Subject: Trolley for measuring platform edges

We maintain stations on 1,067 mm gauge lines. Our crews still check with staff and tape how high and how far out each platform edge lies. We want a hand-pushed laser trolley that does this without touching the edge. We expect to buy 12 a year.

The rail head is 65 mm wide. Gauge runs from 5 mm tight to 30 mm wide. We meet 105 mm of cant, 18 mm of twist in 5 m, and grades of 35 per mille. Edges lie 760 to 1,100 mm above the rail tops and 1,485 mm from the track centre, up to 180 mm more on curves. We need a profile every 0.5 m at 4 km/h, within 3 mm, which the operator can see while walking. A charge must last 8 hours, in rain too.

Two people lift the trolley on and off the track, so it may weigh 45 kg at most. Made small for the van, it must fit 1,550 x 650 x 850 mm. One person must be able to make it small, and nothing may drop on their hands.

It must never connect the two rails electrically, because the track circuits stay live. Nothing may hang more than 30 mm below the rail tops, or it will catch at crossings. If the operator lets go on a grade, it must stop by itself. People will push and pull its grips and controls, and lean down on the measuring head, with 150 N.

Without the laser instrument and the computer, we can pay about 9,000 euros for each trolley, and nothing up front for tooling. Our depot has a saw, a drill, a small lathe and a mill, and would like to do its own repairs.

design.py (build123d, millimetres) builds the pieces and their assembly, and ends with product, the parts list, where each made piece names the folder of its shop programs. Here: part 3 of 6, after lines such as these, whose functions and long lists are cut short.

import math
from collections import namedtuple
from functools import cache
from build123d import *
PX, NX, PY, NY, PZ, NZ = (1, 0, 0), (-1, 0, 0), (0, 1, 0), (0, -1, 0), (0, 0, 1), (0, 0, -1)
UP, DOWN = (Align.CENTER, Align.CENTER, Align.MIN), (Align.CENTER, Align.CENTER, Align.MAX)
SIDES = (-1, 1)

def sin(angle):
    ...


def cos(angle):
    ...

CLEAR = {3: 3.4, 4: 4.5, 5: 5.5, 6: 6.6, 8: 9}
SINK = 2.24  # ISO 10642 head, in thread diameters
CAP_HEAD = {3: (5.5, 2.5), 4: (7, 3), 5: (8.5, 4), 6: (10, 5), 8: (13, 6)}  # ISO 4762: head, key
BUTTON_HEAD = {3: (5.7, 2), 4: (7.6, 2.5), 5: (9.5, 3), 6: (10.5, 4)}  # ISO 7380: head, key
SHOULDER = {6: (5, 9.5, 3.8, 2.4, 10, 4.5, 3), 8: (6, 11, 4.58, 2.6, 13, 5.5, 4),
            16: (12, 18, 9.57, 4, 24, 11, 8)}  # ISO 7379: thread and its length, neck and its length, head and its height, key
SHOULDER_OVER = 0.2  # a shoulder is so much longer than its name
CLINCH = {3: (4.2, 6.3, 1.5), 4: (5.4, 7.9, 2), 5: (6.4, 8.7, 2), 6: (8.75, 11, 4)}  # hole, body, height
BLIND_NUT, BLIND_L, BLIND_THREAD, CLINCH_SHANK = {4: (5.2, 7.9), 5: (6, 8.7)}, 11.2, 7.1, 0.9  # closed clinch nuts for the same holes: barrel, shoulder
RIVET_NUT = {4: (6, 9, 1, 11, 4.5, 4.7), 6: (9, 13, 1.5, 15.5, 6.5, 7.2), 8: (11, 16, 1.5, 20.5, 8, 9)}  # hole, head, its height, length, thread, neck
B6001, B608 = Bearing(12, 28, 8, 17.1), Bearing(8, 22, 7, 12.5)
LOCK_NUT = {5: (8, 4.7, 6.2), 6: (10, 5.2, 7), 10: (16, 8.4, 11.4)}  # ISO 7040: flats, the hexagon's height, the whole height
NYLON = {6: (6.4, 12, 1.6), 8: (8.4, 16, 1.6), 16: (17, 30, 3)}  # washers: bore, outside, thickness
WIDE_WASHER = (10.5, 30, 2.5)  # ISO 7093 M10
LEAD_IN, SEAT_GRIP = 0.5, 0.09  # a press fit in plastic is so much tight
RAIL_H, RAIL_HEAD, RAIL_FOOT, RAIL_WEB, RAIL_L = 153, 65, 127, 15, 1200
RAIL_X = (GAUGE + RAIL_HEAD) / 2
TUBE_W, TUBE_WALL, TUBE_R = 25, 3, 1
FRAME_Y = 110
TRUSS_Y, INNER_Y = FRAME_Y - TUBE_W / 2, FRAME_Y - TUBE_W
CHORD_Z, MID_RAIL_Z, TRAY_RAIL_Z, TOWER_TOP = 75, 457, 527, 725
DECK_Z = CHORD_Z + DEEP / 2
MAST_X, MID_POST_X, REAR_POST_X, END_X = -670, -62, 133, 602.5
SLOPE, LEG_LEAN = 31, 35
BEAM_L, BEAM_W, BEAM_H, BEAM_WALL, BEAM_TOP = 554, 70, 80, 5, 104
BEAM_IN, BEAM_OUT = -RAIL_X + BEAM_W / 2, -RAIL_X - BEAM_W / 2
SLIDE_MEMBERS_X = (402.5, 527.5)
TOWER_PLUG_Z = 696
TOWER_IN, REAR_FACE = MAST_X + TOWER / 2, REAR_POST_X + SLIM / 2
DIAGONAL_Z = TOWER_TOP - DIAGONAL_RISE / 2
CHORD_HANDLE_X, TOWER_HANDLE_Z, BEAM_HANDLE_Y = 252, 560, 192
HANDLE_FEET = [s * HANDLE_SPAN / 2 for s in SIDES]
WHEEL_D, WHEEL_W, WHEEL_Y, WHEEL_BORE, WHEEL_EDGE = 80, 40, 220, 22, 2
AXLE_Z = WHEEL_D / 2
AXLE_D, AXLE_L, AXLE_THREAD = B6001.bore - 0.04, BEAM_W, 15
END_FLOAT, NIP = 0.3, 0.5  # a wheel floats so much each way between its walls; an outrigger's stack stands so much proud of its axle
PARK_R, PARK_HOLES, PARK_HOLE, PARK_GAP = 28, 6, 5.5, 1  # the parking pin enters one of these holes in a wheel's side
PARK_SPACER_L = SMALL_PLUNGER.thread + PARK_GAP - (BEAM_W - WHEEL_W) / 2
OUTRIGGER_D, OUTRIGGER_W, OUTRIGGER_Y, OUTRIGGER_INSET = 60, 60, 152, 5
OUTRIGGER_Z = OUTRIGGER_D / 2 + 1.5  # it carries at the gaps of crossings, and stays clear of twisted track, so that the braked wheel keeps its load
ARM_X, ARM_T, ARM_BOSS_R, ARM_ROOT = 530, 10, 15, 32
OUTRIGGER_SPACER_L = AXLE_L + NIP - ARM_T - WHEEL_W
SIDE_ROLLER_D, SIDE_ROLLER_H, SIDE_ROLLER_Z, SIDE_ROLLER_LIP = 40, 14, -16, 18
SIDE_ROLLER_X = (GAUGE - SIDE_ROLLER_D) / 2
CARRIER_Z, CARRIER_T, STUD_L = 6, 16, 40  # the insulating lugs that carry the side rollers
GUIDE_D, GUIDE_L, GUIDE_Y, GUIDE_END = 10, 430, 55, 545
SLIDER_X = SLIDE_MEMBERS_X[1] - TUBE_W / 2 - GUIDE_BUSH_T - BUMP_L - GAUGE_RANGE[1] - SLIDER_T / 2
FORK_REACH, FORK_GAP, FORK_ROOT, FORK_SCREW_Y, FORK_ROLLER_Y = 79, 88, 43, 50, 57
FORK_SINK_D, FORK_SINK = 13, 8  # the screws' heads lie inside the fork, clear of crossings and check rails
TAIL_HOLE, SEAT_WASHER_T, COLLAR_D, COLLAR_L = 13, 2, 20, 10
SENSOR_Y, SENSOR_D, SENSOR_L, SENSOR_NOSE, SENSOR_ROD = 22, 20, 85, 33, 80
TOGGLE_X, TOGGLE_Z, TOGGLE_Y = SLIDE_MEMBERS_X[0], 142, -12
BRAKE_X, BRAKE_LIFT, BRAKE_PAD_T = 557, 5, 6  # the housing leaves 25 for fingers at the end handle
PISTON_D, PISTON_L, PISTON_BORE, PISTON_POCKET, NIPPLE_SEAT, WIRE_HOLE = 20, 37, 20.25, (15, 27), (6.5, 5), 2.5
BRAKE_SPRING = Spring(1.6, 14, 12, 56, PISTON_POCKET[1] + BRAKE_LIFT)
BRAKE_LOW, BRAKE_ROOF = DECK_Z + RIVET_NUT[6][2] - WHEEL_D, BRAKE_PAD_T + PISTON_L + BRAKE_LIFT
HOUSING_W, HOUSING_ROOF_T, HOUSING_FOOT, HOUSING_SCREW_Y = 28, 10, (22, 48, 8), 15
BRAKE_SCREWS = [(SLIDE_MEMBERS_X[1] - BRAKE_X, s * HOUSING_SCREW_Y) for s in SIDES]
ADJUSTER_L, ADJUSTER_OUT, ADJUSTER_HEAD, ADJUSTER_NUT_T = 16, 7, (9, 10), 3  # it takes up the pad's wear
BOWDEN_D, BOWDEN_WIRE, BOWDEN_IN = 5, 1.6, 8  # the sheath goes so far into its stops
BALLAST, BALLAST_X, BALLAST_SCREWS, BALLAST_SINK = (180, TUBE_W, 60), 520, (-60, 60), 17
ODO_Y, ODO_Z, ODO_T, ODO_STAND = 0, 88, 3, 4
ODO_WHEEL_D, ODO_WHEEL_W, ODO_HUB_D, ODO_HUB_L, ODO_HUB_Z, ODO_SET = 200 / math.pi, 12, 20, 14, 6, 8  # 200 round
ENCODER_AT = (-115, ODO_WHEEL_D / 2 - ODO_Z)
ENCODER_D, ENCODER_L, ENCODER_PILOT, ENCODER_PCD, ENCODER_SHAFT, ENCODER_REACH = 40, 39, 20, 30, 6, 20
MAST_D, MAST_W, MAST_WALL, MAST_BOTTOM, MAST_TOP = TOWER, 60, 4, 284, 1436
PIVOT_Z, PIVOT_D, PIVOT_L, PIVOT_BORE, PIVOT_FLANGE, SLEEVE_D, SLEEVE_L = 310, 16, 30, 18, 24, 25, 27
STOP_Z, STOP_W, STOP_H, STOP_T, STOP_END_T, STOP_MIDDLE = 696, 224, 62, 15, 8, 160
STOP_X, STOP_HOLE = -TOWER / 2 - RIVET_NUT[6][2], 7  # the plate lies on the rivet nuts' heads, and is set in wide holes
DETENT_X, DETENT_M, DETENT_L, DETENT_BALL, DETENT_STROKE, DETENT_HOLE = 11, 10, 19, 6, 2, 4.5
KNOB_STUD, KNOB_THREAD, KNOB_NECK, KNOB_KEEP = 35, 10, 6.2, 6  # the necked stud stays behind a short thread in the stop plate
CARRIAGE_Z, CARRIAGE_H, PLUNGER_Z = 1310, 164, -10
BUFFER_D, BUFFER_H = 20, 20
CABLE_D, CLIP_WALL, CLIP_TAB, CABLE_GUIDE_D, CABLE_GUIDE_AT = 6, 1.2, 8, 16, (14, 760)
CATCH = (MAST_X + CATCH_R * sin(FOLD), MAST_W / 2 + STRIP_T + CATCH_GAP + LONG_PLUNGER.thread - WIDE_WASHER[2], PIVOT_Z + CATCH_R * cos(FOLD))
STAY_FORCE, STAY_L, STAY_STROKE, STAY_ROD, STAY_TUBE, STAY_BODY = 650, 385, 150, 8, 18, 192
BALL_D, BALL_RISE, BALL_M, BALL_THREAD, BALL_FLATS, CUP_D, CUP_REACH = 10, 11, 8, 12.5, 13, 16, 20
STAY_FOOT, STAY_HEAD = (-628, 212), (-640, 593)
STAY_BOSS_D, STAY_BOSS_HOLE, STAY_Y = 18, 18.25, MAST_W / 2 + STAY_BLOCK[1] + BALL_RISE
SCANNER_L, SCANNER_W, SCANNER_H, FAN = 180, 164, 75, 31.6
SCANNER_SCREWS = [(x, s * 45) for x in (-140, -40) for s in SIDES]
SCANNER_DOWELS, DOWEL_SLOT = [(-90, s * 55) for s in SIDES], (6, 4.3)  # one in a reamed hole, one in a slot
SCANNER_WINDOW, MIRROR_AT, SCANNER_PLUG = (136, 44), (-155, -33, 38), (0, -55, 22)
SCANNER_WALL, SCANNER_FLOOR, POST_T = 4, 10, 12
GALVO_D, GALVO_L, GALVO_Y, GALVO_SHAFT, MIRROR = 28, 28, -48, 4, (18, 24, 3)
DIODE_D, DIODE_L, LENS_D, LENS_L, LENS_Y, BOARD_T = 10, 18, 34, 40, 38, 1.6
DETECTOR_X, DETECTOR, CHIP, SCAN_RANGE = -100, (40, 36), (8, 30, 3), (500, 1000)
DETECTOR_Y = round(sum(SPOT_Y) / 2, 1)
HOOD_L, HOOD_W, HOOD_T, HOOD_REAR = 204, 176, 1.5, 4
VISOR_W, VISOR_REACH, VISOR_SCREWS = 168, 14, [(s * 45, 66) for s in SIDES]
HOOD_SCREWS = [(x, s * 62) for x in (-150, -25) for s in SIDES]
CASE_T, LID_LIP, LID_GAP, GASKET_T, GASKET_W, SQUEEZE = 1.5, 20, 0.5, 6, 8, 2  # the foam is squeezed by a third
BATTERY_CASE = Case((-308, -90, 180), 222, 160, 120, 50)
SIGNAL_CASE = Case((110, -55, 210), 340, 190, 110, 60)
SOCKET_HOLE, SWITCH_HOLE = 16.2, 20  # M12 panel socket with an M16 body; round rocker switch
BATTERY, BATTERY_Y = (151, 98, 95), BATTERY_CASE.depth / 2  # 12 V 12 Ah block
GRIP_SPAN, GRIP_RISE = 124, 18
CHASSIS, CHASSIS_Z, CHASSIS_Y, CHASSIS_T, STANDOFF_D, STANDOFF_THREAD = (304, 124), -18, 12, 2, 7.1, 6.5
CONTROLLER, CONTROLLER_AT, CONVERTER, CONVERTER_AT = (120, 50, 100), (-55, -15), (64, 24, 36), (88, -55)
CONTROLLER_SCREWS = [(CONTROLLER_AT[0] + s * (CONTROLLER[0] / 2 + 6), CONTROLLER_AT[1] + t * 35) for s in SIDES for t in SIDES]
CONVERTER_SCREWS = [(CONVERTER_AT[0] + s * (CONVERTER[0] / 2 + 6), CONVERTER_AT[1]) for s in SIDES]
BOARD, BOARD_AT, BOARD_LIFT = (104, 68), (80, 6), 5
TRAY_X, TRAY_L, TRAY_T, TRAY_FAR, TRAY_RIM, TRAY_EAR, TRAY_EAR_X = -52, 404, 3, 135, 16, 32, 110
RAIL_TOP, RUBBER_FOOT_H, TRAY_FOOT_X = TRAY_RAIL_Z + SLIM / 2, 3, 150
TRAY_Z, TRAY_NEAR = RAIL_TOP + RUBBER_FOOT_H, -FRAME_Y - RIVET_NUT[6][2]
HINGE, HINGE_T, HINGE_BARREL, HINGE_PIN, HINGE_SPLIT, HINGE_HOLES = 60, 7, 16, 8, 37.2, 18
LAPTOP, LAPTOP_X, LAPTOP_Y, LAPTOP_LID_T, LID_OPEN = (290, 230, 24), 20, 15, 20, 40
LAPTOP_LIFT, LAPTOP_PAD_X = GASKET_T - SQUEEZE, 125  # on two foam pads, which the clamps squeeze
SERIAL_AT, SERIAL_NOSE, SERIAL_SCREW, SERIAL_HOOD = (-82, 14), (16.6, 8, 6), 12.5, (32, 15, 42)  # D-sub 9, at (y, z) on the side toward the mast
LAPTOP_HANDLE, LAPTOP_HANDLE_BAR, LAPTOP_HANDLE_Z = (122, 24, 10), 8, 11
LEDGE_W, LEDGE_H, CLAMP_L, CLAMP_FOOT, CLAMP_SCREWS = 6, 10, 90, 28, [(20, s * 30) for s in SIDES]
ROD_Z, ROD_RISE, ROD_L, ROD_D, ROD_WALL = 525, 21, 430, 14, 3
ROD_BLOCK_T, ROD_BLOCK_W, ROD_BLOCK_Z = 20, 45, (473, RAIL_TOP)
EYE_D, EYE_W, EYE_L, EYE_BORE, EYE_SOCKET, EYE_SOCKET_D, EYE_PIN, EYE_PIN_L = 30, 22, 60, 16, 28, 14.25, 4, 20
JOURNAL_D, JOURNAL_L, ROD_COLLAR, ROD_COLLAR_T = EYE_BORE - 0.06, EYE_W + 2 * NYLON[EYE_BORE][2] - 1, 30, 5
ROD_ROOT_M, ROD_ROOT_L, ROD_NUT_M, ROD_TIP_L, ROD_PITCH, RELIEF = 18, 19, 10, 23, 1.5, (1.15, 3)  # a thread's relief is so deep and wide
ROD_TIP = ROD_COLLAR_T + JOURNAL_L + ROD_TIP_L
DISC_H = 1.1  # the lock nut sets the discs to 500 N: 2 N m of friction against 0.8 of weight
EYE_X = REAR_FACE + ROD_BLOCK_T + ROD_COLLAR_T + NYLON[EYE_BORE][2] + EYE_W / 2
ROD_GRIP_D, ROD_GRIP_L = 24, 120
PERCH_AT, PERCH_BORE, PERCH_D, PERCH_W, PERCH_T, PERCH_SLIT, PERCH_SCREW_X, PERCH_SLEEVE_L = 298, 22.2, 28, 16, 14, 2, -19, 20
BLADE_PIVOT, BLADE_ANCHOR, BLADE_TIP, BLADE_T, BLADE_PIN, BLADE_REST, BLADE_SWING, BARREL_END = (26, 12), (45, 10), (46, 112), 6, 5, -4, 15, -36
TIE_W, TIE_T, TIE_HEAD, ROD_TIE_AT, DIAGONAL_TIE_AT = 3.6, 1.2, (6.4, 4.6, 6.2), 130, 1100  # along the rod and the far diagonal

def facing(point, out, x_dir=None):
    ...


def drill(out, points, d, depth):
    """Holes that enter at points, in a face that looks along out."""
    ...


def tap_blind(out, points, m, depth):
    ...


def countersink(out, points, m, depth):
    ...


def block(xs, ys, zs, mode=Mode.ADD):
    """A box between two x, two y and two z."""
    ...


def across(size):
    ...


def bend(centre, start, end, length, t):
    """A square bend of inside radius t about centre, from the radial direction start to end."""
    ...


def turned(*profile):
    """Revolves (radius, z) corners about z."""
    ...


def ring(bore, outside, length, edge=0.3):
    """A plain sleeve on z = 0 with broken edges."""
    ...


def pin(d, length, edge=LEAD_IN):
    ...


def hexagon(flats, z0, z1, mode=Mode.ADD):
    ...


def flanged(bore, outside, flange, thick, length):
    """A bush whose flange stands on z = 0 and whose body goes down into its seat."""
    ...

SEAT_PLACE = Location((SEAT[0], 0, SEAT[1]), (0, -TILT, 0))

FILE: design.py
def make_laptop_clamp():
    """From the laptop's side; it holds the ledge down."""
    t, wall, lip = CASE_T, LEDGE_W + 1, LAPTOP_LIFT + LEDGE_H
    with BuildPart() as clamp:
        block((0.5, wall - t), across(CLAMP_L), (lip, lip + t))
        bend((wall - t, 0, lip - t), PZ, PX, CLAMP_L, t)
        block((wall, wall + t), across(CLAMP_L), (2 * t, lip - t))
        bend((wall + 2 * t, 0, 2 * t), NZ, NX, CLAMP_L, t)
        block((wall + 2 * t, CLAMP_FOOT), across(CLAMP_L), (0, t))
        drill(NZ, [(x, y, 0) for x, y in CLAMP_SCREWS], CLEAR[4], t)
    return clamp.part


def make_rod_eye():
    """About its pivot, the socket along +y."""
    with BuildPart() as eye:
        with BuildSketch(Plane.YZ) as outline:
            Circle(EYE_D / 2)
            Rectangle(EYE_L, EYE_W, align=(Align.MIN, Align.CENTER))
            fillet(outline.vertices().filter_by(lambda v: 0 < v.X < EYE_D / 2), 8)
        extrude(amount=EYE_W / 2, both=True)
        drill(PX, [(EYE_W / 2, 0, 0)], EYE_BORE, EYE_W)
        drill(PY, [(0, EYE_L, 0)], EYE_SOCKET_D, EYE_SOCKET)
        drill(PX, [(EYE_W / 2, EYE_L - EYE_SOCKET / 2, 0)], EYE_PIN, EYE_W)
    return eye.part


def make_rod_pivot():
    """Its collar's underside lies on z = 0; the root's thread goes down into the block."""
    (deep, wide), root, tip, r, step = RELIEF, ROD_ROOT_M / 2, ROD_NUT_M / 2, JOURNAL_D / 2, ROD_COLLAR_T + JOURNAL_L
    with BuildPart() as pivot:
        turned((0, -ROD_ROOT_L), (root - deep, -ROD_ROOT_L), (root, deep - ROD_ROOT_L), (root, -wide), (root - deep, -wide), (root - deep, 0), (r, 0),
               (r, step - LEAD_IN), (r - LEAD_IN, step), (tip - deep, step), (tip - deep, step + wide), (tip, step + wide), (tip, ROD_TIP - deep),
               (tip - deep, ROD_TIP), (0, ROD_TIP))
        hexagon(ROD_COLLAR, 0, ROD_COLLAR_T)
    return pivot.part


def make_push_rod():
    with BuildPart() as rod:
        length = ROD_L - EYE_L + EYE_SOCKET
        Cylinder(ROD_D / 2, length, align=UP)
        Cylinder(ROD_D / 2 - ROD_WALL, length, align=UP, mode=Mode.SUBTRACT)
        drill(PX, [(ROD_D / 2, 0, EYE_SOCKET / 2)], EYE_PIN, ROD_D)
    return rod.part


# ---- Standard parts
def shank(m, length, z=0):
    edge = min(0.12 * m, 0.6)
    return [(0, -length), (m / 2 - edge, -length), (m / 2, edge - length), (m / 2, z)]


@cache
def make_cap_screw(m, length):
    head, key = CAP_HEAD[m]
    with BuildPart() as screw:
        turned(*shank(m, length), (head / 2, 0), (head / 2, 0.9 * m), (0.45 * head, m), (0, m))
        hexagon(key, 0.45 * m, m, Mode.SUBTRACT)
    return screw.part


@cache
def make_button_screw(m, length):
    (head, key), high = BUTTON_HEAD[m], 0.55 * m
    with BuildPart() as screw:
        with BuildSketch(Plane.XZ):
            with BuildLine():
                Polyline((0.35 * m + 0.3, high), (0, high), *shank(m, length), (head / 2, 0), (head / 2, 0.15 * high))
                RadiusArc((head / 2, 0.15 * high), (0.35 * m + 0.3, high), -0.6 * head)
            make_face()
        revolve(axis=Axis.Z)
        hexagon(key, 0.35 * high, high, Mode.SUBTRACT)
    return screw.part


@cache
def make_sunk_screw(m, length):
    with BuildPart() as screw:
        turned(*shank(m, length, (1 - SINK) * m / 2), (SINK * m / 2, 0), (0, 0))
        hexagon(BUTTON_HEAD[m][1], -0.44 * m, 0, Mode.SUBTRACT)
    return screw.part


@cache
def make_set_screw(m, length):
    with BuildPart() as screw:
        turned(*shank(m, length), (0, 0))
        hexagon(m / 2, -0.39 * length, 0, Mode.SUBTRACT)
    return screw.part


@cache
def make_shoulder_screw(d, length):
    """The shoulder's end lies on z = 0."""
    m, thread, neck, neck_l, head, high, key = SHOULDER[d]
    r, top = d / 2 - 0.015, length + SHOULDER_OVER
    with BuildPart() as screw:
        turned(*shank(m, thread, -neck_l), (neck / 2, -neck_l), (neck / 2, 0), (r, 0), (r, top), (head / 2, top), (head / 2, top + high - 0.4),
               (head / 2 - 0.4, top + high), (0, top + high))
        hexagon(key, top + 0.4 * high, top + high, Mode.SUBTRACT)
    return screw.part


@cache
def make_thumb_screw(m, length, collar, head):
    """DIN 464; collar and head are so high."""
    with BuildPart() as screw:
        turned(*shank(m, length), (m, 0), (m, collar), (2 * m, collar), (2 * m, collar + head), (0, collar + head))
        with Locations((0, 0, collar + head / 2)), PolarLocations(2 * m, 30):
            Box(0.6, 0.6, head, rotation=(0, 0, 45), mode=Mode.SUBTRACT)
    return screw.part


@cache
def make_washer(bore, outside, thick):
    with BuildPart() as washer:
        turned((bore / 2, 0), (outside / 2, 0), (outside / 2, thick), (bore / 2, thick))
    return washer.part


@cache
def make_nut(m, flats, high):
    with BuildPart() as nut:
        hexagon(flats, 0, high)
        Hole(m / 2)
    return nut.part


@cache
def make_lock_nut(m):
    flats, high, whole = LOCK_NUT[m]
    with BuildPart() as nut:
        hexagon(flats, 0, high)
        turned((0, high), (0.47 * flats, high), (0.4 * flats, whole), (0, whole))
        Hole(m / 2)
    return nut.part


@cache
def make_circlip(size):
    """Sprung into its groove, with the gap at -y; band and lugs reach outward from it, or inward if they are negative."""
    (groove, _, thick, band, lug, gap), r = size, size.groove / 2
    with BuildPart() as clip:
        for reach, seen in ((band, 4 * groove), (lug, gap + 7)):
            with BuildSketch():
                Circle(max(r, r + reach))
                Circle(min(r, r + reach), mode=Mode.SUBTRACT)
                with Locations((0, -groove)):
                    Rectangle(seen, seen if reach == band else 2 * groove, mode=Mode.INTERSECT)
                    Rectangle(gap, 2 * groove, mode=Mode.SUBTRACT)
            extrude(amount=thick)
        drill(PZ, [(s * (gap / 2 + 1.7), -math.sqrt((r + 0.6 * lug) ** 2 - (gap / 2 + 1.7) ** 2), thick) for s in SIDES], 1.7, thick)
    return clip.part


@cache
def make_clinch_nut(m):
    hole, body, high = CLINCH[m]
    with BuildPart() as nut:
        turned((m / 2, -CLINCH_SHANK), (hole / 2, -CLINCH_SHANK), (hole / 2, 0), (body / 2, 0), (body / 2, high), (m / 2, high))
    return nut.part


@cache
def make_blind_nut(m):
    """A clinch nut with a closed end, so that no thread leads in from the weather."""
    (barrel, shoulder), (hole, _, high), top = BLIND_NUT[m], CLINCH[m], BLIND_L - CLINCH_SHANK
    with BuildPart() as nut:
        turned((0, -CLINCH_SHANK), (hole / 2, -CLINCH_SHANK), (hole / 2, 0), (shoulder / 2, 0), (shoulder / 2, high), (barrel / 2, high), (barrel / 2, top), (0, top))
        tap_blind(NZ, [(0, 0, -CLINCH_SHANK)], m, BLIND_THREAD)
    return nut.part


@cache
def make_rivet_nut(m):
    hole, head, high, length, thread, neck = RIVET_NUT[m]
    end = high - length
    with BuildPart() as nut:
        turned((m / 2, end), (hole / 2 - 0.45, end), (hole / 2 - 0.05, end + 0.4), (hole / 2 - 0.05, 0), (head / 2, 0), (head / 2, high), (neck / 2, high),
               (neck / 2, end + thread), (m / 2, end + thread))
    return nut.part


def make_dowel(d, length):
    with BuildPart() as dowel:
        pin(d + 0.01, length, d / 10)
    return dowel.part


def make_spring_pin():
    with BuildPart() as roll:
        Cylinder(EYE_PIN / 2, EYE_PIN_L, align=DOWN)
        chamfer(roll.edges().filter_by(GeomType.CIRCLE), 0.75, 0.4)
        Hole(EYE_PIN / 2 - 0.8)
        block(across(0.48), (-EYE_PIN, 0), (-EYE_PIN_L, 0), Mode.SUBTRACT)
    return roll.part


def make_ball_stud():
    with BuildPart() as stud:
        turned(*shank(BALL_M, BALL_THREAD), (0.3 * BALL_D, 0), (0.3 * BALL_D, BALL_RISE), (0, BALL_RISE))
        hexagon(BALL_FLATS, 0, 4)
        with Locations((0, 0, BALL_RISE)):
            Sphere(BALL_D / 2)
    return stud.part


def ball_cup(reach, mouth):
    """A gas spring's end, about its ball. The wire clip that keeps the ball in is not drawn"""
    with Locations(facing((0, 0, 0), (reach, 0, 0))):
        Cylinder(BALL_D / 2, CUP_REACH, align=UP)
    with Locations(facing((0, 0, 0.3 * BALL_D * mouth), (0, 0, -mouth))):
        Cylinder(CUP_D / 2, BALL_D, align=UP)
    Sphere(BALL_D / 2 + 0.05, mode=Mode.SUBTRACT)
    drill((0, 0, mouth), [(0, 0, BALL_D * mouth)], BALL_D + 0.1, BALL_D)


def make_stay_tube():
    """From its ball along -x."""
    end = CUP_REACH + STAY_BODY
    with BuildPart() as body:
        with Locations(facing((-CUP_REACH, 0, 0), NX)):
            Cylinder(STAY_TUBE / 2, STAY_BODY, align=UP)
        fillet(body.edges().filter_by(GeomType.CIRCLE), 2)
        drill(NX, [(-end, 0, 0)], STAY_ROD + 0.2, STAY_BODY - 6)
        ball_cup(-1, -1)
    return body.part


def make_stay_rod():
    """From its ball along +x."""
    with BuildPart() as rod:
        with Locations(facing((CUP_REACH, 0, 0), PX)):
            Cylinder(STAY_ROD / 2, STAY_L - STAY_STROKE - 2 * CUP_REACH - 8, align=UP)
        ball_cup(1, 1)
    return rod.part


def make_brake_perch():
    """The brake lever's fixed half, about its clamp; the bar runs along y, and the cable leaves its barrel toward -y."""
    x, w = BLADE_ANCHOR[0], PERCH_W / 2
    with BuildPart() as perch:
        with BuildSketch() as outline:
            Polygon((0, -w), (18, -w), (x - 9, -20), (x + 8, -20), (x + 8, BLADE_REST), (33, 19), (19, 19), (19, w), (0, w), align=None)
            fillet(outline.vertices().filter_by(lambda v: v.X > 0), 3)
        extrude(amount=PERCH_T / 2, both=True)
        block((PERCH_SCREW_X - 6, 0), across(PERCH_W), across(PERCH_T))
        with Locations(facing((x, BARREL_END, 0), PY)):
            Cylinder(ADJUSTER_HEAD[0] / 2, BLADE_REST - BARREL_END, align=UP)
        with Locations(facing((0, 0, 0), PY)):
            Cylinder(PERCH_D / 2, PERCH_W)
            Cylinder(PERCH_BORE / 2, PERCH_W, mode=Mode.SUBTRACT)
        block((PERCH_SCREW_X - 6, 0), across(PERCH_W), across(PERCH_SLIT), Mode.SUBTRACT)
        block((17, x + 8), (BLADE_REST, 19), across(BLADE_T + 0.4), Mode.SUBTRACT)
        drill(PZ, [(*BLADE_PIVOT, PERCH_T / 2)], BLADE_PIN + 0.05, PERCH_T)
        drill(PZ, [(PERCH_SCREW_X, 0, PERCH_T / 2)], 5, PERCH_T)
        drill(PZ, [(PERCH_SCREW_X, 0, PERCH_T / 2)], CLEAR[5], PERCH_T / 2)
        drill(NY, [(x, BARREL_END, 0)], BOWDEN_D + 0.2, BOWDEN_IN)
        drill(NY, [(x, BARREL_END, 0)], WIRE_HOLE, BLADE_REST - BARREL_END)
    return perch.part


def make_brake_lever():
    """About the same clamp; its heel rests on the perch."""
    (u, v), x, (tip_x, tip_y) = BLADE_PIVOT, BLADE_ANCHOR[0], BLADE_TIP
    with BuildPart() as blade:
        with BuildSketch():
            Polygon((u, v - 6), (x - 6, BLADE_REST), (x + 6, BLADE_REST), (tip_x + 4, 40), (tip_x - 4, 40), (u + 10, v + 12), (u, v + 6), align=None)
            with Locations(BLADE_PIVOT):
                Circle(6)
        extrude(amount=BLADE_T / 2, both=True)
        with BuildSketch(Plane.XZ.offset(-30)):
            with Locations((tip_x, 0)):
                SlotOverall(11, 7, rotation=90)
        extrude(amount=30 - tip_y)
        with Locations(BLADE_TIP):
            Sphere(6)
        with Locations(BLADE_PIVOT):
            Cylinder(BLADE_PIN / 2, PERCH_T)
        block((x - 5, x + 6), (BLADE_REST, BLADE_ANCHOR[1]), across(WIRE_HOLE), Mode.SUBTRACT)
    return blade.part


def make_cable_adjuster():
    d, high = ADJUSTER_HEAD
    with BuildPart() as barrel:
        turned(*shank(6, ADJUSTER_L), (d / 2, 0), (d / 2, high), (0, high))
        drill(PZ, [(0, 0, high)], BOWDEN_D + 0.2, BOWDEN_IN)
        drill(PZ, [(0, 0, high)], WIRE_HOLE, high + ADJUSTER_L)
    return barrel.part


def make_cable_tie(wide, deep, corner):
    """Drawn round a bar along z, and round the Bowden cable that lies on its +y side."""
    def loop(grow):
        peak, eave = deep / 2 + BOWDEN_D + grow, deep / 2 + grow - corner / 3
        half = [(wide / 2 + grow, -deep / 2 - grow), (wide / 2 + grow, eave), (BOWDEN_D / 2 + grow / 2, peak)]
        with BuildSketch(mode=Mode.PRIVATE) as outline:
            Polygon(*half, *[(-x, y) for x, y in reversed(half)], align=None)
            fillet(outline.vertices().group_by(Axis.Y)[0], corner + grow - 0.1)
        return outline.sketch

    with BuildPart() as tie:
        extrude(loop(TIE_T), TIE_W / 2, both=True)
        with Locations((0, -deep / 2 - TIE_HEAD[1] / 2, 0)):
            Box(*TIE_HEAD)
        extrude(loop(0), TIE_W, both=True, mode=Mode.SUBTRACT)
    return tie.part


@cache
def make_standoff():
    """Its thread is blind, like that of the cases' nuts."""
    with BuildPart() as standoff:
        Cylinder(STANDOFF_D / 2, CHASSIS_Y, align=UP)
        tap_blind(PZ, [(0, 0, CHASSIS_Y)], 4, STANDOFF_THREAD)
    return standoff.part


@cache
def make_inner_ring(size):
    return make_washer(size.bore, size.ring, size.width)


@cache
def make_outer_ring(size):
    """With its balls and sunk seals."""
    a, b, lip, w = size.ring / 2 + 0.05, size.outside / 2, size.outside / 2 - 2, size.width
    with BuildPart() as race:
        turned((a, 0.3), (lip, 0.3), (lip, 0), (b, 0), (b, w), (lip, w), (lip, w - 0.3), (a, w - 0.3))
    return race.part


@cache
def make_pivot_bush():
    with BuildPart() as bush:
        flanged(PIVOT_D, PIVOT_BORE, PIVOT_FLANGE, 1, 11)
    return bush.part


@cache
def make_disc_spring():
    """Drawn as it is pressed; free, it stands 1.35 high."""
    with BuildPart() as disc:
        turned((10, 0), (10, 0.8), (5.1, DISC_H), (5.1, DISC_H - 0.8))
    return disc.part


def make_star_knob(d, high, hub, hub_h, m):
    with BuildPart() as knob:
        with BuildSketch(Plane.XY.offset(hub_h)) as star:
            Circle(d / 2)
            with PolarLocations(d * 0.56, 7):
                Circle(d * 0.15, mode=Mode.SUBTRACT)
            fillet(star.vertices(), d * 0.06)
        extrude(amount=high - hub_h)
        with Locations((0, 0, high - d * 0.9)):
            Sphere(d * 0.9, mode=Mode.INTERSECT)
        Cylinder(hub / 2, hub_h, align=UP)
        drill(NZ, [(0, 0, 0)], m + 1, hub_h + 2)
    return knob.part


def make_knob_stud(m, length, hub_h):
    with BuildPart() as stud:
        turned(*shank(m, length), ((m + 1) / 2, 0), ((m + 1) / 2, hub_h + 2), (0, hub_h + 2))
    return stud.part


def make_captive_stud(hub_h):
    """Threaded at its tip only."""
    neck = KNOB_THREAD - KNOB_STUD
    with BuildPart() as stud:
        turned(*shank(8, KNOB_STUD, neck), (KNOB_NECK / 2, neck), (KNOB_NECK / 2, 0), (4.5, 0), (4.5, hub_h + 2), (0, hub_h + 2))
    return stud.part


@cache
def make_plunger_body(size):
    with BuildPart() as body:
        turned(*shank(size.m, size.thread), (0, 0))
        hexagon(size.flats, 0, size.hexagon)
        Hole(size.pin / 2 + 0.05)
    return body.part


@cache
def make_plunger_pin(size):
    low, tip, r, high = size.hexagon + 0.3, size.thread + size.travel, size.knob / 2, size.knob_h
    with BuildPart() as plunger:
        with BuildSketch(Plane.XZ):
            with BuildLine():
                Polyline(*shank(size.pin, tip, low), (0.62 * r, low))
                RadiusArc((0.62 * r, low), (r, low + 0.65 * high), 1.25 * high)
                RadiusArc((r, low + 0.65 * high), (0, low + high), -0.6 * high)
                Line((0, low + high), (0, -tip))
            make_face()
        revolve(axis=Axis.Z)
    return plunger.part


@cache
def make_detent_body():
    """Its nose lies on z = 0."""
    r, bore = DETENT_M / 2, DETENT_BALL / 2 + 0.05
    with BuildPart() as body:
        turned(*shank(DETENT_M, DETENT_L, -0.8), (r - 0.8, 0), (bore, 0), (bore, -0.6 * DETENT_L), (0, -0.6 * DETENT_L))
        block(across(DETENT_M), across(1.6), (-DETENT_L, 2 - DETENT_L), Mode.SUBTRACT)
    return body.part


@cache
def make_detent_ball():
    with BuildPart() as ball:
        Sphere(DETENT_BALL / 2)
    return ball.part


@cache
def make_collar():
    """DIN 705 A; its set screw goes in from +x."""
    with BuildPart() as collar:
        ring(GUIDE_D, COLLAR_D, COLLAR_L, LEAD_IN)
        drill(PX, [(COLLAR_D / 2, 0, COLLAR_L / 2)], 5, COLLAR_D / 2)
    return collar.part

@cache
def make_hole_plug(hole, head, fingers):
    """Its head lies on z = 0; the barbed fingers go down through the wall."""
    r = hole / 2
    with BuildPart() as plug:
        turned((0, 0), (r - 1.2, 0), (r - 1.2, -8.7), (r - 0.5, -8.7), (r + 0.4, -TUBE_WALL - 0.8), (r - 0.05, -TUBE_WALL), (r - 0.05, 0), (head / 2, 0), (head / 2, 1), (r, 1.5), (0, 1.5))
        with Locations((0, 0, -0.8)), PolarLocations(r, fingers):
            Box(r, 2, 8, align=DOWN, mode=Mode.SUBTRACT)
    return plug.part


def hinge_leaf(side, low, high):
    inner = HINGE_BARREL / 2 + 0.3
    with BuildPart() as leaf:
        block((side * inner, side * HINGE / 2), across(HINGE), (0, HINGE_T))
        fillet(leaf.edges().filter_by(Axis.Z).sort_by(lambda e: side * e.center().X)[-2:], 3)
        block((0, side * inner), (low, high), (0, HINGE_T))
        with Locations(facing((0, (low + high) / 2, HINGE_BARREL / 2), PY)):
            Cylinder(HINGE_BARREL / 2, high - low)
            Cylinder(HINGE_PIN / 2 + 0.02, high - low, mode=Mode.SUBTRACT)
        countersink(PZ, [(side * HINGE_HOLES, s * HINGE_HOLES, HINGE_T) for s in SIDES], 6, HINGE_T)
    return leaf.part


@cache
def make_fixed_leaf():
    return hinge_leaf(-1, -HINGE / 2, HINGE_SPLIT - HINGE / 2)


@cache
def make_moving_leaf():
    return hinge_leaf(1, HINGE_SPLIT - HINGE / 2 + 0.2, HINGE / 2)


@cache
def make_hinge_pin():
    with BuildPart() as barrel:
        with Locations(facing((0, 0, HINGE_BARREL / 2), PY)):
            Cylinder(HINGE_PIN / 2, HINGE - 1)
    return barrel.part


@cache
def make_cable_clip(d):
    """Nylon P-clip for a cable of that size, which runs along y."""
    reach, axis = d / 2 + CLIP_TAB, d / 2 + CLIP_WALL
    with BuildPart() as clip:
        block((0, reach + 5), across(10), (0, 2 * CLIP_WALL))
        with Locations(facing((0, 0, axis), PY)):
            Cylinder(axis, 10)
            Cylinder(d / 2, 10, mode=Mode.SUBTRACT)
        drill(NZ, [(reach, 0, 0)], 4.4, 2 * CLIP_WALL)
    return clip.part


@cache
def make_buffer():
    with BuildPart() as buffer:
        turned(*shank(6, 18), (BUFFER_D / 2, 0), (BUFFER_D / 2, BUFFER_H), (3, BUFFER_H), (3, BUFFER_H - 6), (0, BUFFER_H - 6))
    return buffer.part


@cache
def make_rubber_foot():
    with BuildPart() as foot:
        Cone(5, 6, RUBBER_FOOT_H, align=DOWN)
    return foot.part


def make_rod_grip():
    """Its open end lies on z = 0."""
    r = ROD_GRIP_D / 2
    with BuildPart() as grip:
        Cylinder(r, ROD_GRIP_L + 4, align=UP)
        fillet(grip.edges().sort_by(Axis.Z)[-1], 6)
        Cylinder(r + 2, 5, align=UP)
        drill(NZ, [(0, 0, 0)], ROD_D - 0.4, ROD_GRIP_L)
    return grip.part


def make_rail():
    head, foot, web = RAIL_HEAD / 2, RAIL_FOOT / 2, RAIL_WEB / 2
    half = [(foot, 0), (foot, 12), (web, 30), (web, RAIL_H - 49), (head, RAIL_H - 38), (head, RAIL_H)]
    with BuildPart() as rail:
        with BuildSketch(Plane.XZ) as section:
            Polygon(*half, *[(-x, z) for x, z in reversed(half)], align=None)
            fillet(section.vertices().filter_by(lambda v: v.Y == RAIL_H or abs(v.X) == web), 13)
        extrude(amount=RAIL_L / 2, both=True)
    return rail.part


# ---- Bought instruments and electrical units
def make_scanner_case():
    """The sealed housing, about the rear edge of its seat; its floor is the optical bench."""
    x, y, z = MIRROR_AT
    (wide, high), roof = SCANNER_WINDOW, SCANNER_H - SCANNER_WALL
    with BuildPart() as case:
        block((-SCANNER_L, 0), across(SCANNER_W), (0, SCANNER_H))
        fillet(case.edges().filter_by(Axis.X), 4)
        block((SCANNER_WALL - SCANNER_L, -SCANNER_WALL), across(SCANNER_W - 2 * SCANNER_WALL), (SCANNER_FLOOR, roof), Mode.SUBTRACT)
        block((-SCANNER_L, 2 - SCANNER_L), across(wide + 8), (z - high / 2 - 4, z + high / 2 + 4), Mode.SUBTRACT)
        block((-SCANNER_L, SCANNER_WALL - SCANNER_L), across(wide), (z - high / 2, z + high / 2), Mode.SUBTRACT)
        # Posts for the galvanometer, the lens and the detector, and bosses for the diode and the screws
        block((x - GALVO_D / 2 - 4, x + GALVO_D / 2 + 4), (GALVO_Y - 8 - POST_T, GALVO_Y - 8), (0, z + GALVO_D / 2 + 4))
        drill(PY, [(x, GALVO_Y, z)], GALVO_D, GALVO_L)
        block((x - POST_T, x), (LENS_Y - LENS_D / 2 - 4, LENS_Y + LENS_D / 2 + 4), (0, z + LENS_D / 2 + 4))
        drill(PX, [(x, LENS_Y, z)], LENS_D, POST_T)
        block((DETECTOR_X, DETECTOR_X + POST_T), (DETECTOR_Y - POST_T, DETECTOR_Y + POST_T), (0, z + POST_T))
        with Locations(*[(u, v, 0) for u, v in SCANNER_SCREWS]):
            Cylinder(6, 15, align=UP)
        with Locations(*[(u, v, SCANNER_H) for u, v in HOOD_SCREWS + [(x, y)]]):
            Cylinder(7, 13, align=DOWN)
        drill(NZ, [(x, y, roof - DIODE_L)], DIODE_D, DIODE_L)
        with Locations(*[(u, v, 0) for u, v in SCANNER_DOWELS]):
            Cylinder(1.98, 4, align=DOWN)
        drill(NZ, [(u, v, 0) for u, v in SCANNER_SCREWS], 5, 12)
        drill(PZ, [(u, v, SCANNER_H) for u, v in HOOD_SCREWS], 4, 10)
        with Locations(facing(SCANNER_PLUG, PX)):
            Cylinder(SOCKET_D / 2, SOCKET_FRONT, align=UP)  # M12 socket
            Cylinder(8, 2 * SCANNER_WALL, align=DOWN)
        drill(PX, [(SOCKET_FRONT, *SCANNER_PLUG[1:])], 12, SOCKET_THREAD)
    return case.part


def make_galvanometer():
    """Stator, bearings and position detector; its face lies on z = 0."""
    with BuildPart() as stator:
        Cylinder(GALVO_D / 2, GALVO_L, align=DOWN)
        drill(PZ, [(0, 0, 0)], GALVO_SHAFT + 0.04, GALVO_L - 4)
    return stator.part


def make_galvanometer_rotor():
    with BuildPart() as rotor:
        Cylinder(GALVO_SHAFT / 2, GALVO_L - 5, align=DOWN)
        Cylinder(GALVO_SHAFT / 2, MIRROR_AT[1] - MIRROR[1] / 2 - GALVO_Y, align=UP)
    return rotor.part


def make_scanner_mirror():
    with BuildPart() as glass:
        Box(*MIRROR)
    return glass.part


def make_laser_diode():
    with BuildPart() as module:
        pin(DIODE_D, DIODE_L)
        drill(NZ, [(0, 0, 0)], 4, 2)
    return module.part


def make_receiving_lens():
    """A barrel with its narrow-band filter, looking along -z."""
    with BuildPart() as lens:
        pin(LENS_D, LENS_L)
        drill(NZ, [(0, 0, 0)], LENS_D - 6, 3)
        drill(PZ, [(0, 0, LENS_L)], LENS_D - 14, 3)
    return lens.part


def make_detector():
    """The position detector on its amplifier board."""
    with BuildPart() as detector:
        Box(*DETECTOR, BOARD_T, align=UP)
        Box(*CHIP[:2], BOARD_T + CHIP[2], align=UP)
    return detector.part


def make_scanner_window():
    with BuildPart() as glass:
        block((0, 2), across(SCANNER_WINDOW[0] + 7.8), across(SCANNER_WINDOW[1] + 7.8))
    return glass.part


def make_encoder_body():
    """Its face lies on z = 0, the shaft side toward +z."""
    with BuildPart() as body:
        turned((0, -ENCODER_L), (ENCODER_D / 2 - 2, -ENCODER_L), (ENCODER_D / 2, 2 - ENCODER_L), (ENCODER_D / 2, 0), (ENCODER_PILOT / 2, 0), (ENCODER_PILOT / 2, 5), (0, 5))
        drill(PZ, [(0, 0, 5)], ENCODER_SHAFT + 0.02, 25)
        with PolarLocations(ENCODER_PCD / 2, 3, start_angle=90):
            Cylinder(1.5, 7, align=DOWN, mode=Mode.SUBTRACT)
    return body.part


def make_measuring_wheel():
    """Aluminium, with a bonded polyurethane tread; drawn as one body."""
    r, hub, top = ODO_WHEEL_D / 2, ODO_HUB_D / 2, ODO_HUB_L + ODO_WHEEL_W
    with BuildPart() as wheel:
        turned((ENCODER_SHAFT / 2, 0), (hub - LEAD_IN, 0), (hub, LEAD_IN), (hub, ODO_HUB_L), (r - 1, ODO_HUB_L), (r, ODO_HUB_L + 1), (r, top - 1), (r - 1, top),
               (ENCODER_SHAFT / 2, top))
        drill(PX, [(hub, 0, ODO_SET)], 4, hub)
    return wheel.part


def make_encoder_shaft():
    with BuildPart() as shaft:
        Cylinder(ENCODER_SHAFT / 2 - 0.01, 2 * ENCODER_REACH)
        block(across(ENCODER_SHAFT), (-ENCODER_SHAFT / 2, 0.5 - ENCODER_SHAFT / 2), (ENCODER_REACH - 10, ENCODER_REACH), Mode.SUBTRACT)
    return shaft.part


def make_sensor_body():
    with BuildPart() as body:
        turned((0, -SENSOR_L), (SENSOR_D / 2 - 1, -SENSOR_L), (SENSOR_D / 2, 1 - SENSOR_L), (SENSOR_D / 2, 0), (6, 0), (6, SENSOR_NOSE), (0, SENSOR_NOSE))
        drill(PZ, [(0, 0, SENSOR_NOSE)], 4.05, SENSOR_NOSE + 45)
    return body.part


def make_sensor_rod():
    """Its round tip lies on z = 0; the sensor's own spring keeps it on the slider."""
    with BuildPart() as rod:
        with Locations((0, 0, 2)):
            Sphere(2)
            Cylinder(2, SENSOR_ROD - 2, align=UP)
    return rod.part


def make_laptop_base():
    length, depth, high = LAPTOP
    r = LAPTOP_LID_T / 2
    with BuildPart() as base:
        with BuildSketch():
            RectangleRounded(length, depth, 8)
        extrude(amount=high)
        with BuildSketch():  # the bumper ledges that the clamps hold
            RectangleRounded(length + 2 * LEDGE_W, CLAMP_L + 20, 3)
        extrude(amount=LEDGE_H)
        chamfer(base.edges().filter_by(Axis.Y).filter_by(lambda e: abs(e.center().X) > length / 2 + 1 and e.center().Z > 1), 0.8)
        block(across(length - 22), (-22, 78), (high - 3, high), Mode.SUBTRACT)
        with Locations((0, 28, high - 3)), GridLocations(17.4, 16.2, 14, 6):
            Box(15, 13.8, 2.5, align=UP)  # keys
        block(across(66), (-88, -42), (high - 1, high), Mode.SUBTRACT)  # touch pad
        with Locations((0, -depth / 2, high / 2)), GridLocations(56, 1, 4, 1):
            Box(44, 3, 12, mode=Mode.SUBTRACT)  # port doors
        with BuildSketch(Plane.XY.offset(LAPTOP_HANDLE_Z)):  # carrying handle
            span, reach, thick = LAPTOP_HANDLE
            with Locations((0, -depth / 2)):
                RectangleRounded(span, 2 * reach, 12)
                RectangleRounded(span - 2 * LAPTOP_HANDLE_BAR, 2 * (reach - LAPTOP_HANDLE_BAR), 5, mode=Mode.SUBTRACT)
                Rectangle(span, reach, align=(Align.CENTER, Align.MIN), mode=Mode.SUBTRACT)
        extrude(amount=thick)
        with Locations((-length / 2, *SERIAL_AT)):  # serial port
            Box(2 * SERIAL_NOSE[2] + 1, SERIAL_NOSE[0] + 0.2, SERIAL_NOSE[1] + 0.2, mode=Mode.SUBTRACT)
        drill(NX, [(-length / 2, SERIAL_AT[0] + s * SERIAL_SCREW, SERIAL_AT[1]) for s in SIDES], 3, 6)
        for s in SIDES:  # hinge knuckles
            block((s * (length / 2 - 38), s * (length / 2 - 10)), (depth / 2 - 2 * r - 4, depth / 2 - 4), (high, high + r))
            with Locations(facing((s * (length / 2 - 24), depth / 2 - r - 4, high + r), PX)):
                Cylinder(r, 28)
                Cylinder(3.02, 28, mode=Mode.SUBTRACT)
    return base.part


def make_laptop_lid():
    """About its hinge, shut toward -y; the screen looks down."""
    length, depth = LAPTOP[:2]
    r, reach = LAPTOP_LID_T / 2, depth - LAPTOP_LID_T / 2 - 4
    with BuildPart() as top:
        with BuildSketch():
            with Locations((0, (-reach - r - 5) / 2)):
                RectangleRounded(length, reach - r - 5, 8)
        extrude(amount=r, both=True)
        fillet(top.edges().group_by(Axis.Z)[-1], 4)
        block(across(length - 77), (-r - 10, 0), (-r, r))
        with Locations(facing((0, 0, 0), PX)):
            Cylinder(r, length - 77)
            Cylinder(3, length - 22)
        block(across(length - 40), (16 - reach, -42), (-r, 2 - r), Mode.SUBTRACT)  # screen
        block(across(24), (-reach - 4, 1 - reach), (-r, r / 2))  # catch
    return top.part


def make_serial_plug():
    """D-sub 9 with its hood and two jack screws; the nose goes down from z = 0."""
    wide, thick, length = SERIAL_HOOD
    with BuildPart() as plug:
        with BuildSketch(Plane.XZ):
            Polygon(*[(s * x, z) for s in SIDES for x, z in ((wide / 2, 0), (wide / 2, length / 2), (6, length))[::s]], align=None)
        extrude(amount=thick / 2, both=True)
        fillet(plug.edges().filter_by(Axis.Z), 3)
        Box(*SERIAL_NOSE, align=DOWN)
        with Locations(*[(s * SERIAL_SCREW, 0, 0) for s in SIDES]):
            Cylinder(1.5, 4.5, align=DOWN)
    return plug.part


def make_battery():
    length, width, high = BATTERY
    with BuildPart() as cell:
        with BuildSketch():
            RectangleRounded(length, width, 3)
        extrude(amount=high)
        with Locations(*[(10 - length / 2, s * 29, high) for s in SIDES]):
            Box(6.3, 0.8, 7, align=UP)
    return cell.part


def flanged_unit(size, at, screws):
    """A closed box on z = 0 with a screw flange at each end."""
    length, high, width = size
    with BuildPart() as unit:
        with BuildSketch():
            RectangleRounded(length + 24, width, 3)
        extrude(amount=2)
        Box(length, width, high, align=UP)
        with Locations((0, 0, high)), GridLocations(8, 1, int(length / 8) - 1, 1):
            Box(3, width, 3, align=DOWN, mode=Mode.SUBTRACT)  # cooling ribs
        drill(NZ, [(x - at[0], at[1] - z, 0) for x, z in screws], CLEAR[4], 2)
    return unit.part


def make_controller():
    return flanged_unit(CONTROLLER, CONTROLLER_AT, CONTROLLER_SCREWS)


def make_converter():
    return flanged_unit(CONVERTER, CONVERTER_AT, CONVERTER_SCREWS)


METER_DEPTH = 20


def make_panel_meter(wide, high):
    """Snaps into its cut-out from the front, z = 0, by a sprung barb at each end."""
    x = wide / 2 - 2.1
    with BuildPart() as meter:
        with BuildSketch():
            RectangleRounded(wide, high, 2)
        extrude(amount=3)
        block(across(wide - 12), across(high - 12), (2.4, 3), Mode.SUBTRACT)
        block(across(2 * x), across(high - 4.2), (-METER_DEPTH, 0))
        with BuildSketch(Plane.XZ):
            for s in SIDES:
                Polygon((s * x, -CASE_T), (s * (x + 0.6), -CASE_T), (s * x, -8), align=None)
        extrude(amount=4, both=True)
    return meter.part


SWITCH_DEPTH, SWITCH_TAB, ROCKER_R, ROCKER_TIP = 14, 8, 8.3, 10


@cache
def make_switch_body():
    r = SWITCH_HOLE / 2 - 0.15
    with BuildPart() as body:
        Cylinder(11.5, 2, align=UP)
        fillet(body.edges().group_by(Axis.Z)[-1], 1)
        Cylinder(r, SWITCH_DEPTH, align=DOWN)
        with BuildSketch(Plane.XZ):
            for s in SIDES:  # sprung wings
                Polygon((s * (r - 1), -CASE_T), (s * (r + 0.6), -CASE_T), (s * (r - 0.4), 1 - SWITCH_DEPTH), (s * (r - 1), 1 - SWITCH_DEPTH), align=None)
        extrude(amount=2.5, both=True)
        Sphere(ROCKER_R + 0.2, mode=Mode.SUBTRACT)
        with Locations(*[(0, s * 3.5, -SWITCH_DEPTH) for s in SIDES]):
            Box(4.8, 0.8, SWITCH_TAB, align=DOWN)
    return body.part


@cache
def make_switch_rocker():
    r = ROCKER_R
    with BuildPart() as rocker:
        with Locations(Location((0, 0, 0), (ROCKER_TIP, 0, 0))):
            Sphere(r)
            block(across(2 * r), across(2 * r), (-2 * r, -r / 2), Mode.SUBTRACT)
            for side, align in ((1, Align.MIN), (-1, Align.MAX)):
                with Locations(Location((0, 0, 1.8), (side * ROCKER_TIP, 0, 0))):
                    Box(3 * r, 3 * r, 2 * r, align=(Align.CENTER, align, Align.MIN), mode=Mode.SUBTRACT)
    return rocker.part


SOCKET_D, SOCKET_FRONT, SOCKET_THREAD, SOCKET_BODY, SOCKET_BACK = 20, 4, 9, 15, 19  # M12, IEC 61076-2-101
PLUG_THREAD, PLUG_L = 8.5, 50.5


@cache
def make_panel_socket():
    """With its insert and solder cups as one body; the flange seals on the panel, z = 0, by an O-ring of its own."""
    floor = SOCKET_FRONT - SOCKET_THREAD
    with BuildPart() as socket:
        turned((0, -SOCKET_BACK), (4.5, -SOCKET_BACK), (4.5, -SOCKET_BODY), (8, -SOCKET_BODY), (8, 0), (SOCKET_D / 2, 0), (SOCKET_D / 2, SOCKET_FRONT), (6, SOCKET_FRONT),
               (6, floor), (0, floor))
    return socket.part


@cache
def make_cable_plug():
    """Drawn screwed into a socket whose panel is z = 0. Its gland closes on cables of 4 to 6.5, and is drawn open"""
    tip, r = SOCKET_FRONT - PLUG_THREAD, SOCKET_D / 2
    with BuildPart() as plug:
        turned((0, tip), (6, tip), (6, SOCKET_FRONT), (r, SOCKET_FRONT), (r, 14), (r - 0.5, 14), (r - 0.5, 36), (7.5, 39), (7.5, PLUG_L - 2), (6, PLUG_L), (3.25, PLUG_L),
               (3.25, PLUG_L - 10), (0, PLUG_L - 10))
    return plug.part


FUSE_DEPTH, JACK_DEPTH, JACK_SEAL_T = 30, 13, 1


def make_fuse_holder():
    with BuildPart() as holder:
        turned((0, -FUSE_DEPTH), (4.5, -FUSE_DEPTH), (4.5, -10), (6, -10), (6, 0), (7.5, 0), (7.5, 3), (6, 3), (6, 11), (0, 11))
    return holder.part


def make_charge_jack():
    with BuildPart() as jack:
        turned((0, -JACK_DEPTH), (3.25, -JACK_DEPTH), (3.25, -8), (4, -8), (4, 0), (5, 0), (5, 2), (2.85, 2), (2.85, -7), (0, -7))
    return jack.part


def make_jack_cap():
    with BuildPart() as cap:
        turned((0, -3), (2.7, -3), (2.95, -2.5), (2.95, 2), (6, 2), (6, 4), (0, 4))
    return cap.part


def make_battery_vent():
    """A membrane under its cap lets the charging gas out."""
    with BuildPart() as plug:
        turned((3, -10), (6, -10), (6, 0), (8.5, 0), (8.5, 5), (7, 6), (0, 6), (0, 4), (3, 4))
        drill(PX, [(8.5, 0, 2.5)], 2, 17)
    return plug.part


def make_breather():
    with BuildPart() as hood:
        turned((5, -7), (8, -7), (8, 0), (23, 0), (23, 14), (19, 20), (0, 20), (0, 6), (5, 6))
    return hood.part


def make_case_strap():
    end = GRIP_SPAN / 2
    with BuildPart() as strap:
        with BuildSketch(Plane.XZ):
            with BuildLine():
                for z in (0, 4):
                    Line((-end - 9, z), (14 - end, z))
                    ThreePointArc((14 - end, z), (0, z + GRIP_RISE), (end - 14, z))
                    Line((end - 14, z), (end + 9, z))
                for s in SIDES:
                    Line((s * (end + 9), 0), (s * (end + 9), 4))
            make_face()
        extrude(amount=11, both=True)
        drill(NZ, [(s * end, 0, 0) for s in SIDES], CLEAR[5], 4)
    return strap.part


@cache
def make_strap_keeper():
    with BuildPart() as keeper:
        block(across(20), across(27), (0, 6))
        fillet(keeper.edges().filter_by(Axis.X).group_by(Axis.Z)[-1], 2)
        block(across(20), across(22.4), (0, 4), Mode.SUBTRACT)
        drill(PZ, [(0, 0, 6)], CLEAR[5], 2)
    return keeper.part


# ---- Places
TRACK = Location((0, 0, RAIL_H))


def at(x, y, z, out=PZ, x_dir=None):
    return TRACK * facing((x, y, z), out, x_dir)


def seats(frame, out, points, x_dir=None):
    return [frame * facing(p, out, x_dir) for p in points]


def truss(x, z, angle, sides=SIDES):
    """A member of each truss that starts at (x, z) and runs at that angle."""
    return [at(x, s * TRUSS_Y, z, NY, (cos(angle), 0, sin(angle))) for s in sides]


def crosswise(x, z, half=INNER_Y):
    return at(x, -half, z, PX, PY)


def along(places, *steps):
    return [place * Pos(0, 0, z) for place in places for z in steps]


def turned_over(places, z):
    return [place * Pos(0, 0, z) * Rot(180, 0, 0) for place in places]


def point(place, x=0, y=0, z=0):
    return [round(v, 3) for v in (place * Pos(x, y, z)).position]


def way(place, direction):
    return [round(v, 5) for v in (place * Pos(*direction)).position - place.position]


MAST = at(MAST_X, 0, 0)
CARRIAGE = at(MAST_X, 0, CARRIAGE_Z)
SCANNER = CARRIAGE * SEAT_PLACE
GALVO = SCANNER * facing((MIRROR_AT[0], GALVO_Y, MIRROR_AT[2]), PY)
STOP = at(MAST_X + STOP_X, 0, STOP_Z)
LUG = at(TOGGLE_X, TOGGLE_Y, TOGGLE_Z)
ODOMETER = at(BEAM_OUT, ODO_Y, ODO_Z)
ENCODER = ODOMETER * facing((-ODO_STAND - ODO_T, *ENCODER_AT), PX, PY)
SENSOR = at(SLIDE_MEMBERS_X[0] - TUBE_W / 2, SENSOR_Y, CHORD_Z, PX)
YELLOW, GREY = at(*BATTERY_CASE.at), at(*SIGNAL_CASE.at)
CHASSIS_FACE = CHASSIS_Y + CHASSIS_T
COUNTER = GREY * facing((BOARD_AT[0], CHASSIS_FACE + BOARD_LIFT, BOARD_AT[1]), PY, PX)
TRAY = at(TRAY_X, 0, TRAY_Z)
COMPUTER = TRAY * Pos(LAPTOP_X, LAPTOP_Y, TRAY_T + LAPTOP_LIFT)
SERIAL = COMPUTER * facing((-LAPTOP[0] / 2, *SERIAL_AT), NX, PY)
SCREEN = COMPUTER * Pos(0, (LAPTOP[1] - LAPTOP_LID_T) / 2 - 4, LAPTOP[2] + LAPTOP_LID_T / 2) * Rot(-LID_OPEN, 0, 0)
ROD = at(EYE_X, TRUSS_Y, ROD_Z) * Rot(ROD_RISE, 0, 0)
ROD_SEAT = at(REAR_FACE + ROD_BLOCK_T, TRUSS_Y, ROD_Z, PX)
DISCS = ROD_SEAT * Pos(0, 0, ROD_COLLAR_T + 2 * NYLON[EYE_BORE][2] + EYE_W + WIDE_WASHER[2])
PERCH = ROD * Pos(0, PERCH_AT, 0)
BRAKE = at(BRAKE_X, 0, WHEEL_D)
BRAKE_SEATS = seats(BRAKE, PZ, [(x, y, BRAKE_LOW) for x, y in BRAKE_SCREWS])
BALLASTS = [at(BALLAST_X, s * TRUSS_Y, DECK_Z + RIVET_NUT[6][2]) for s in SIDES]
BALLAST_SEATS = [place * Pos(u, 0, 0) for place in BALLASTS for u in BALLAST_SCREWS]
BRAKE_SPRING_SEAT, ADJUSTER = along([BRAKE], BRAKE_ROOF - BRAKE_SPRING.fitted, BRAKE_ROOF + HOUSING_ROOF_T + ADJUSTER_OUT)
ROD_TIE = ROD * facing((0, ROD_TIE_AT, 0), PY, PZ)
DIAGONAL_TIE = truss(TOWER_IN, DIAGONAL_Z, -SLOPE)[1] * facing((DIAGONAL_TIE_AT, 0, 0), PX, NZ)
STAY_UP = (STAY_HEAD[0] - STAY_FOOT[0], 0, STAY_HEAD[1] - STAY_FOOT[1])
STAY_ENDS = [at(x, STAY_Y, z, PY, STAY_UP) for x, z in (STAY_FOOT, STAY_HEAD)]
BALL_STUDS = [at(x, STAY_Y + s * BALL_RISE, z, (0, -s, 0)) for s, (x, z) in ((1, STAY_FOOT), (-1, STAY_HEAD))]
STAY_SEAT = MAST * Pos(0, MAST_W / 2, STAY_HEAD[1])
VISOR = SCANNER * Pos(HOOD_REAR - HOOD_L, 0, 0)
VISOR_SEATS = seats(VISOR, NX, [(0, y, z) for y, z in VISOR_SCREWS])
CASES = ((YELLOW, BATTERY_CASE), (GREY, SIGNAL_CASE))

HANDLES = ([at(-RAIL_X, s * BEAM_HANDLE_Y, BEAM_TOP, PZ, PY) for s in SIDES] + [at(END_X, 0, DECK_Z, PZ, PY)]
           + [at(CHORD_HANDLE_X, s * FRAME_Y, CHORD_Z, (0, s, 0), PX) for s in SIDES] + [at(MAST_X, s * FRAME_Y, TOWER_HANDLE_Z, (0, s, 0), PZ) for s in SIDES])
HANDLE_SCREWS = [place * facing((u, 0, -wall), NZ) for place, wall in zip(HANDLES, [BEAM_WALL] * 2 + [TUBE_WALL] * 5) for u in HANDLE_FEET]
WHEEL_AXLES = [at(BEAM_OUT, s * WHEEL_Y, AXLE_Z, PX, PY) for s in SIDES] + [at(RAIL_X - AXLE_L / 2, 0, AXLE_Z, PX, PY)]
OUTRIGGER_AXLES = [at(ARM_X, s * OUTRIGGER_Y, OUTRIGGER_Z, PX) for s in SIDES]
AXLES = WHEEL_AXLES + OUTRIGGER_AXLES
HUBS = along(WHEEL_AXLES, (AXLE_L - WHEEL_W) / 2) + along(OUTRIGGER_AXLES, ARM_T + OUTRIGGER_SPACER_L)
WHEEL_BEARINGS = along(HUBS, 0, WHEEL_W - B6001.width)
AXLE_CAPS = [at(BEAM_OUT, s * WHEEL_Y, AXLE_Z, NX, NY) for s in SIDES]
AXLE_WASHERS = turned_over(AXLES[2:], 0) + along(WHEEL_AXLES, AXLE_L) + along(OUTRIGGER_AXLES, AXLE_L + NIP)
PARKING, CARRYING = at(BEAM_IN + PARK_SPACER_L, WHEEL_Y, AXLE_Z + PARK_R, PX), at(*CATCH, PY) * Pos(0, 0, WIDE_WASHER[2])
BLANKS = [at(MAST_X, s * TRUSS_Y - TUBE_W / 2, TOWER_PLUG_Z, NY) for s in SIDES] + [at(END_X + TUBE_W / 2, s * GUIDE_Y, CHORD_Z, PX) for s in SIDES]
ACCESS_PLUGS = [at(MAST_X, s * INNER_Y, TOWER_HANDLE_Z + u, (0, -s, 0)) for s in SIDES for u in HANDLE_FEET]
BLOCKS = [at(BEAM_IN, s * WHEEL_Y, 0) for s in SIDES]
SIDE_ROLLERS = [at(-SIDE_ROLLER_X, s * WHEEL_Y, SIDE_ROLLER_Z) for s in SIDES] + [at(SIDE_ROLLER_X, s * FORK_ROLLER_Y, SIDE_ROLLER_Z) for s in SIDES]
CARRIER_TOPS = along(SIDE_ROLLERS, CARRIER_Z + CARRIER_T - SIDE_ROLLER_Z)
GUIDE_BUSHES = [at(x + out * TUBE_W / 2, s * GUIDE_Y, CHORD_Z, (out, 0, 0)) for x, out in zip(SLIDE_MEMBERS_X, (1, -1)) for s in SIDES]
FORK_SEATS = [at(SLIDER_X, s * FORK_SCREW_Y, CARRIER_Z + FORK_SINK, NZ) for s in SIDES]
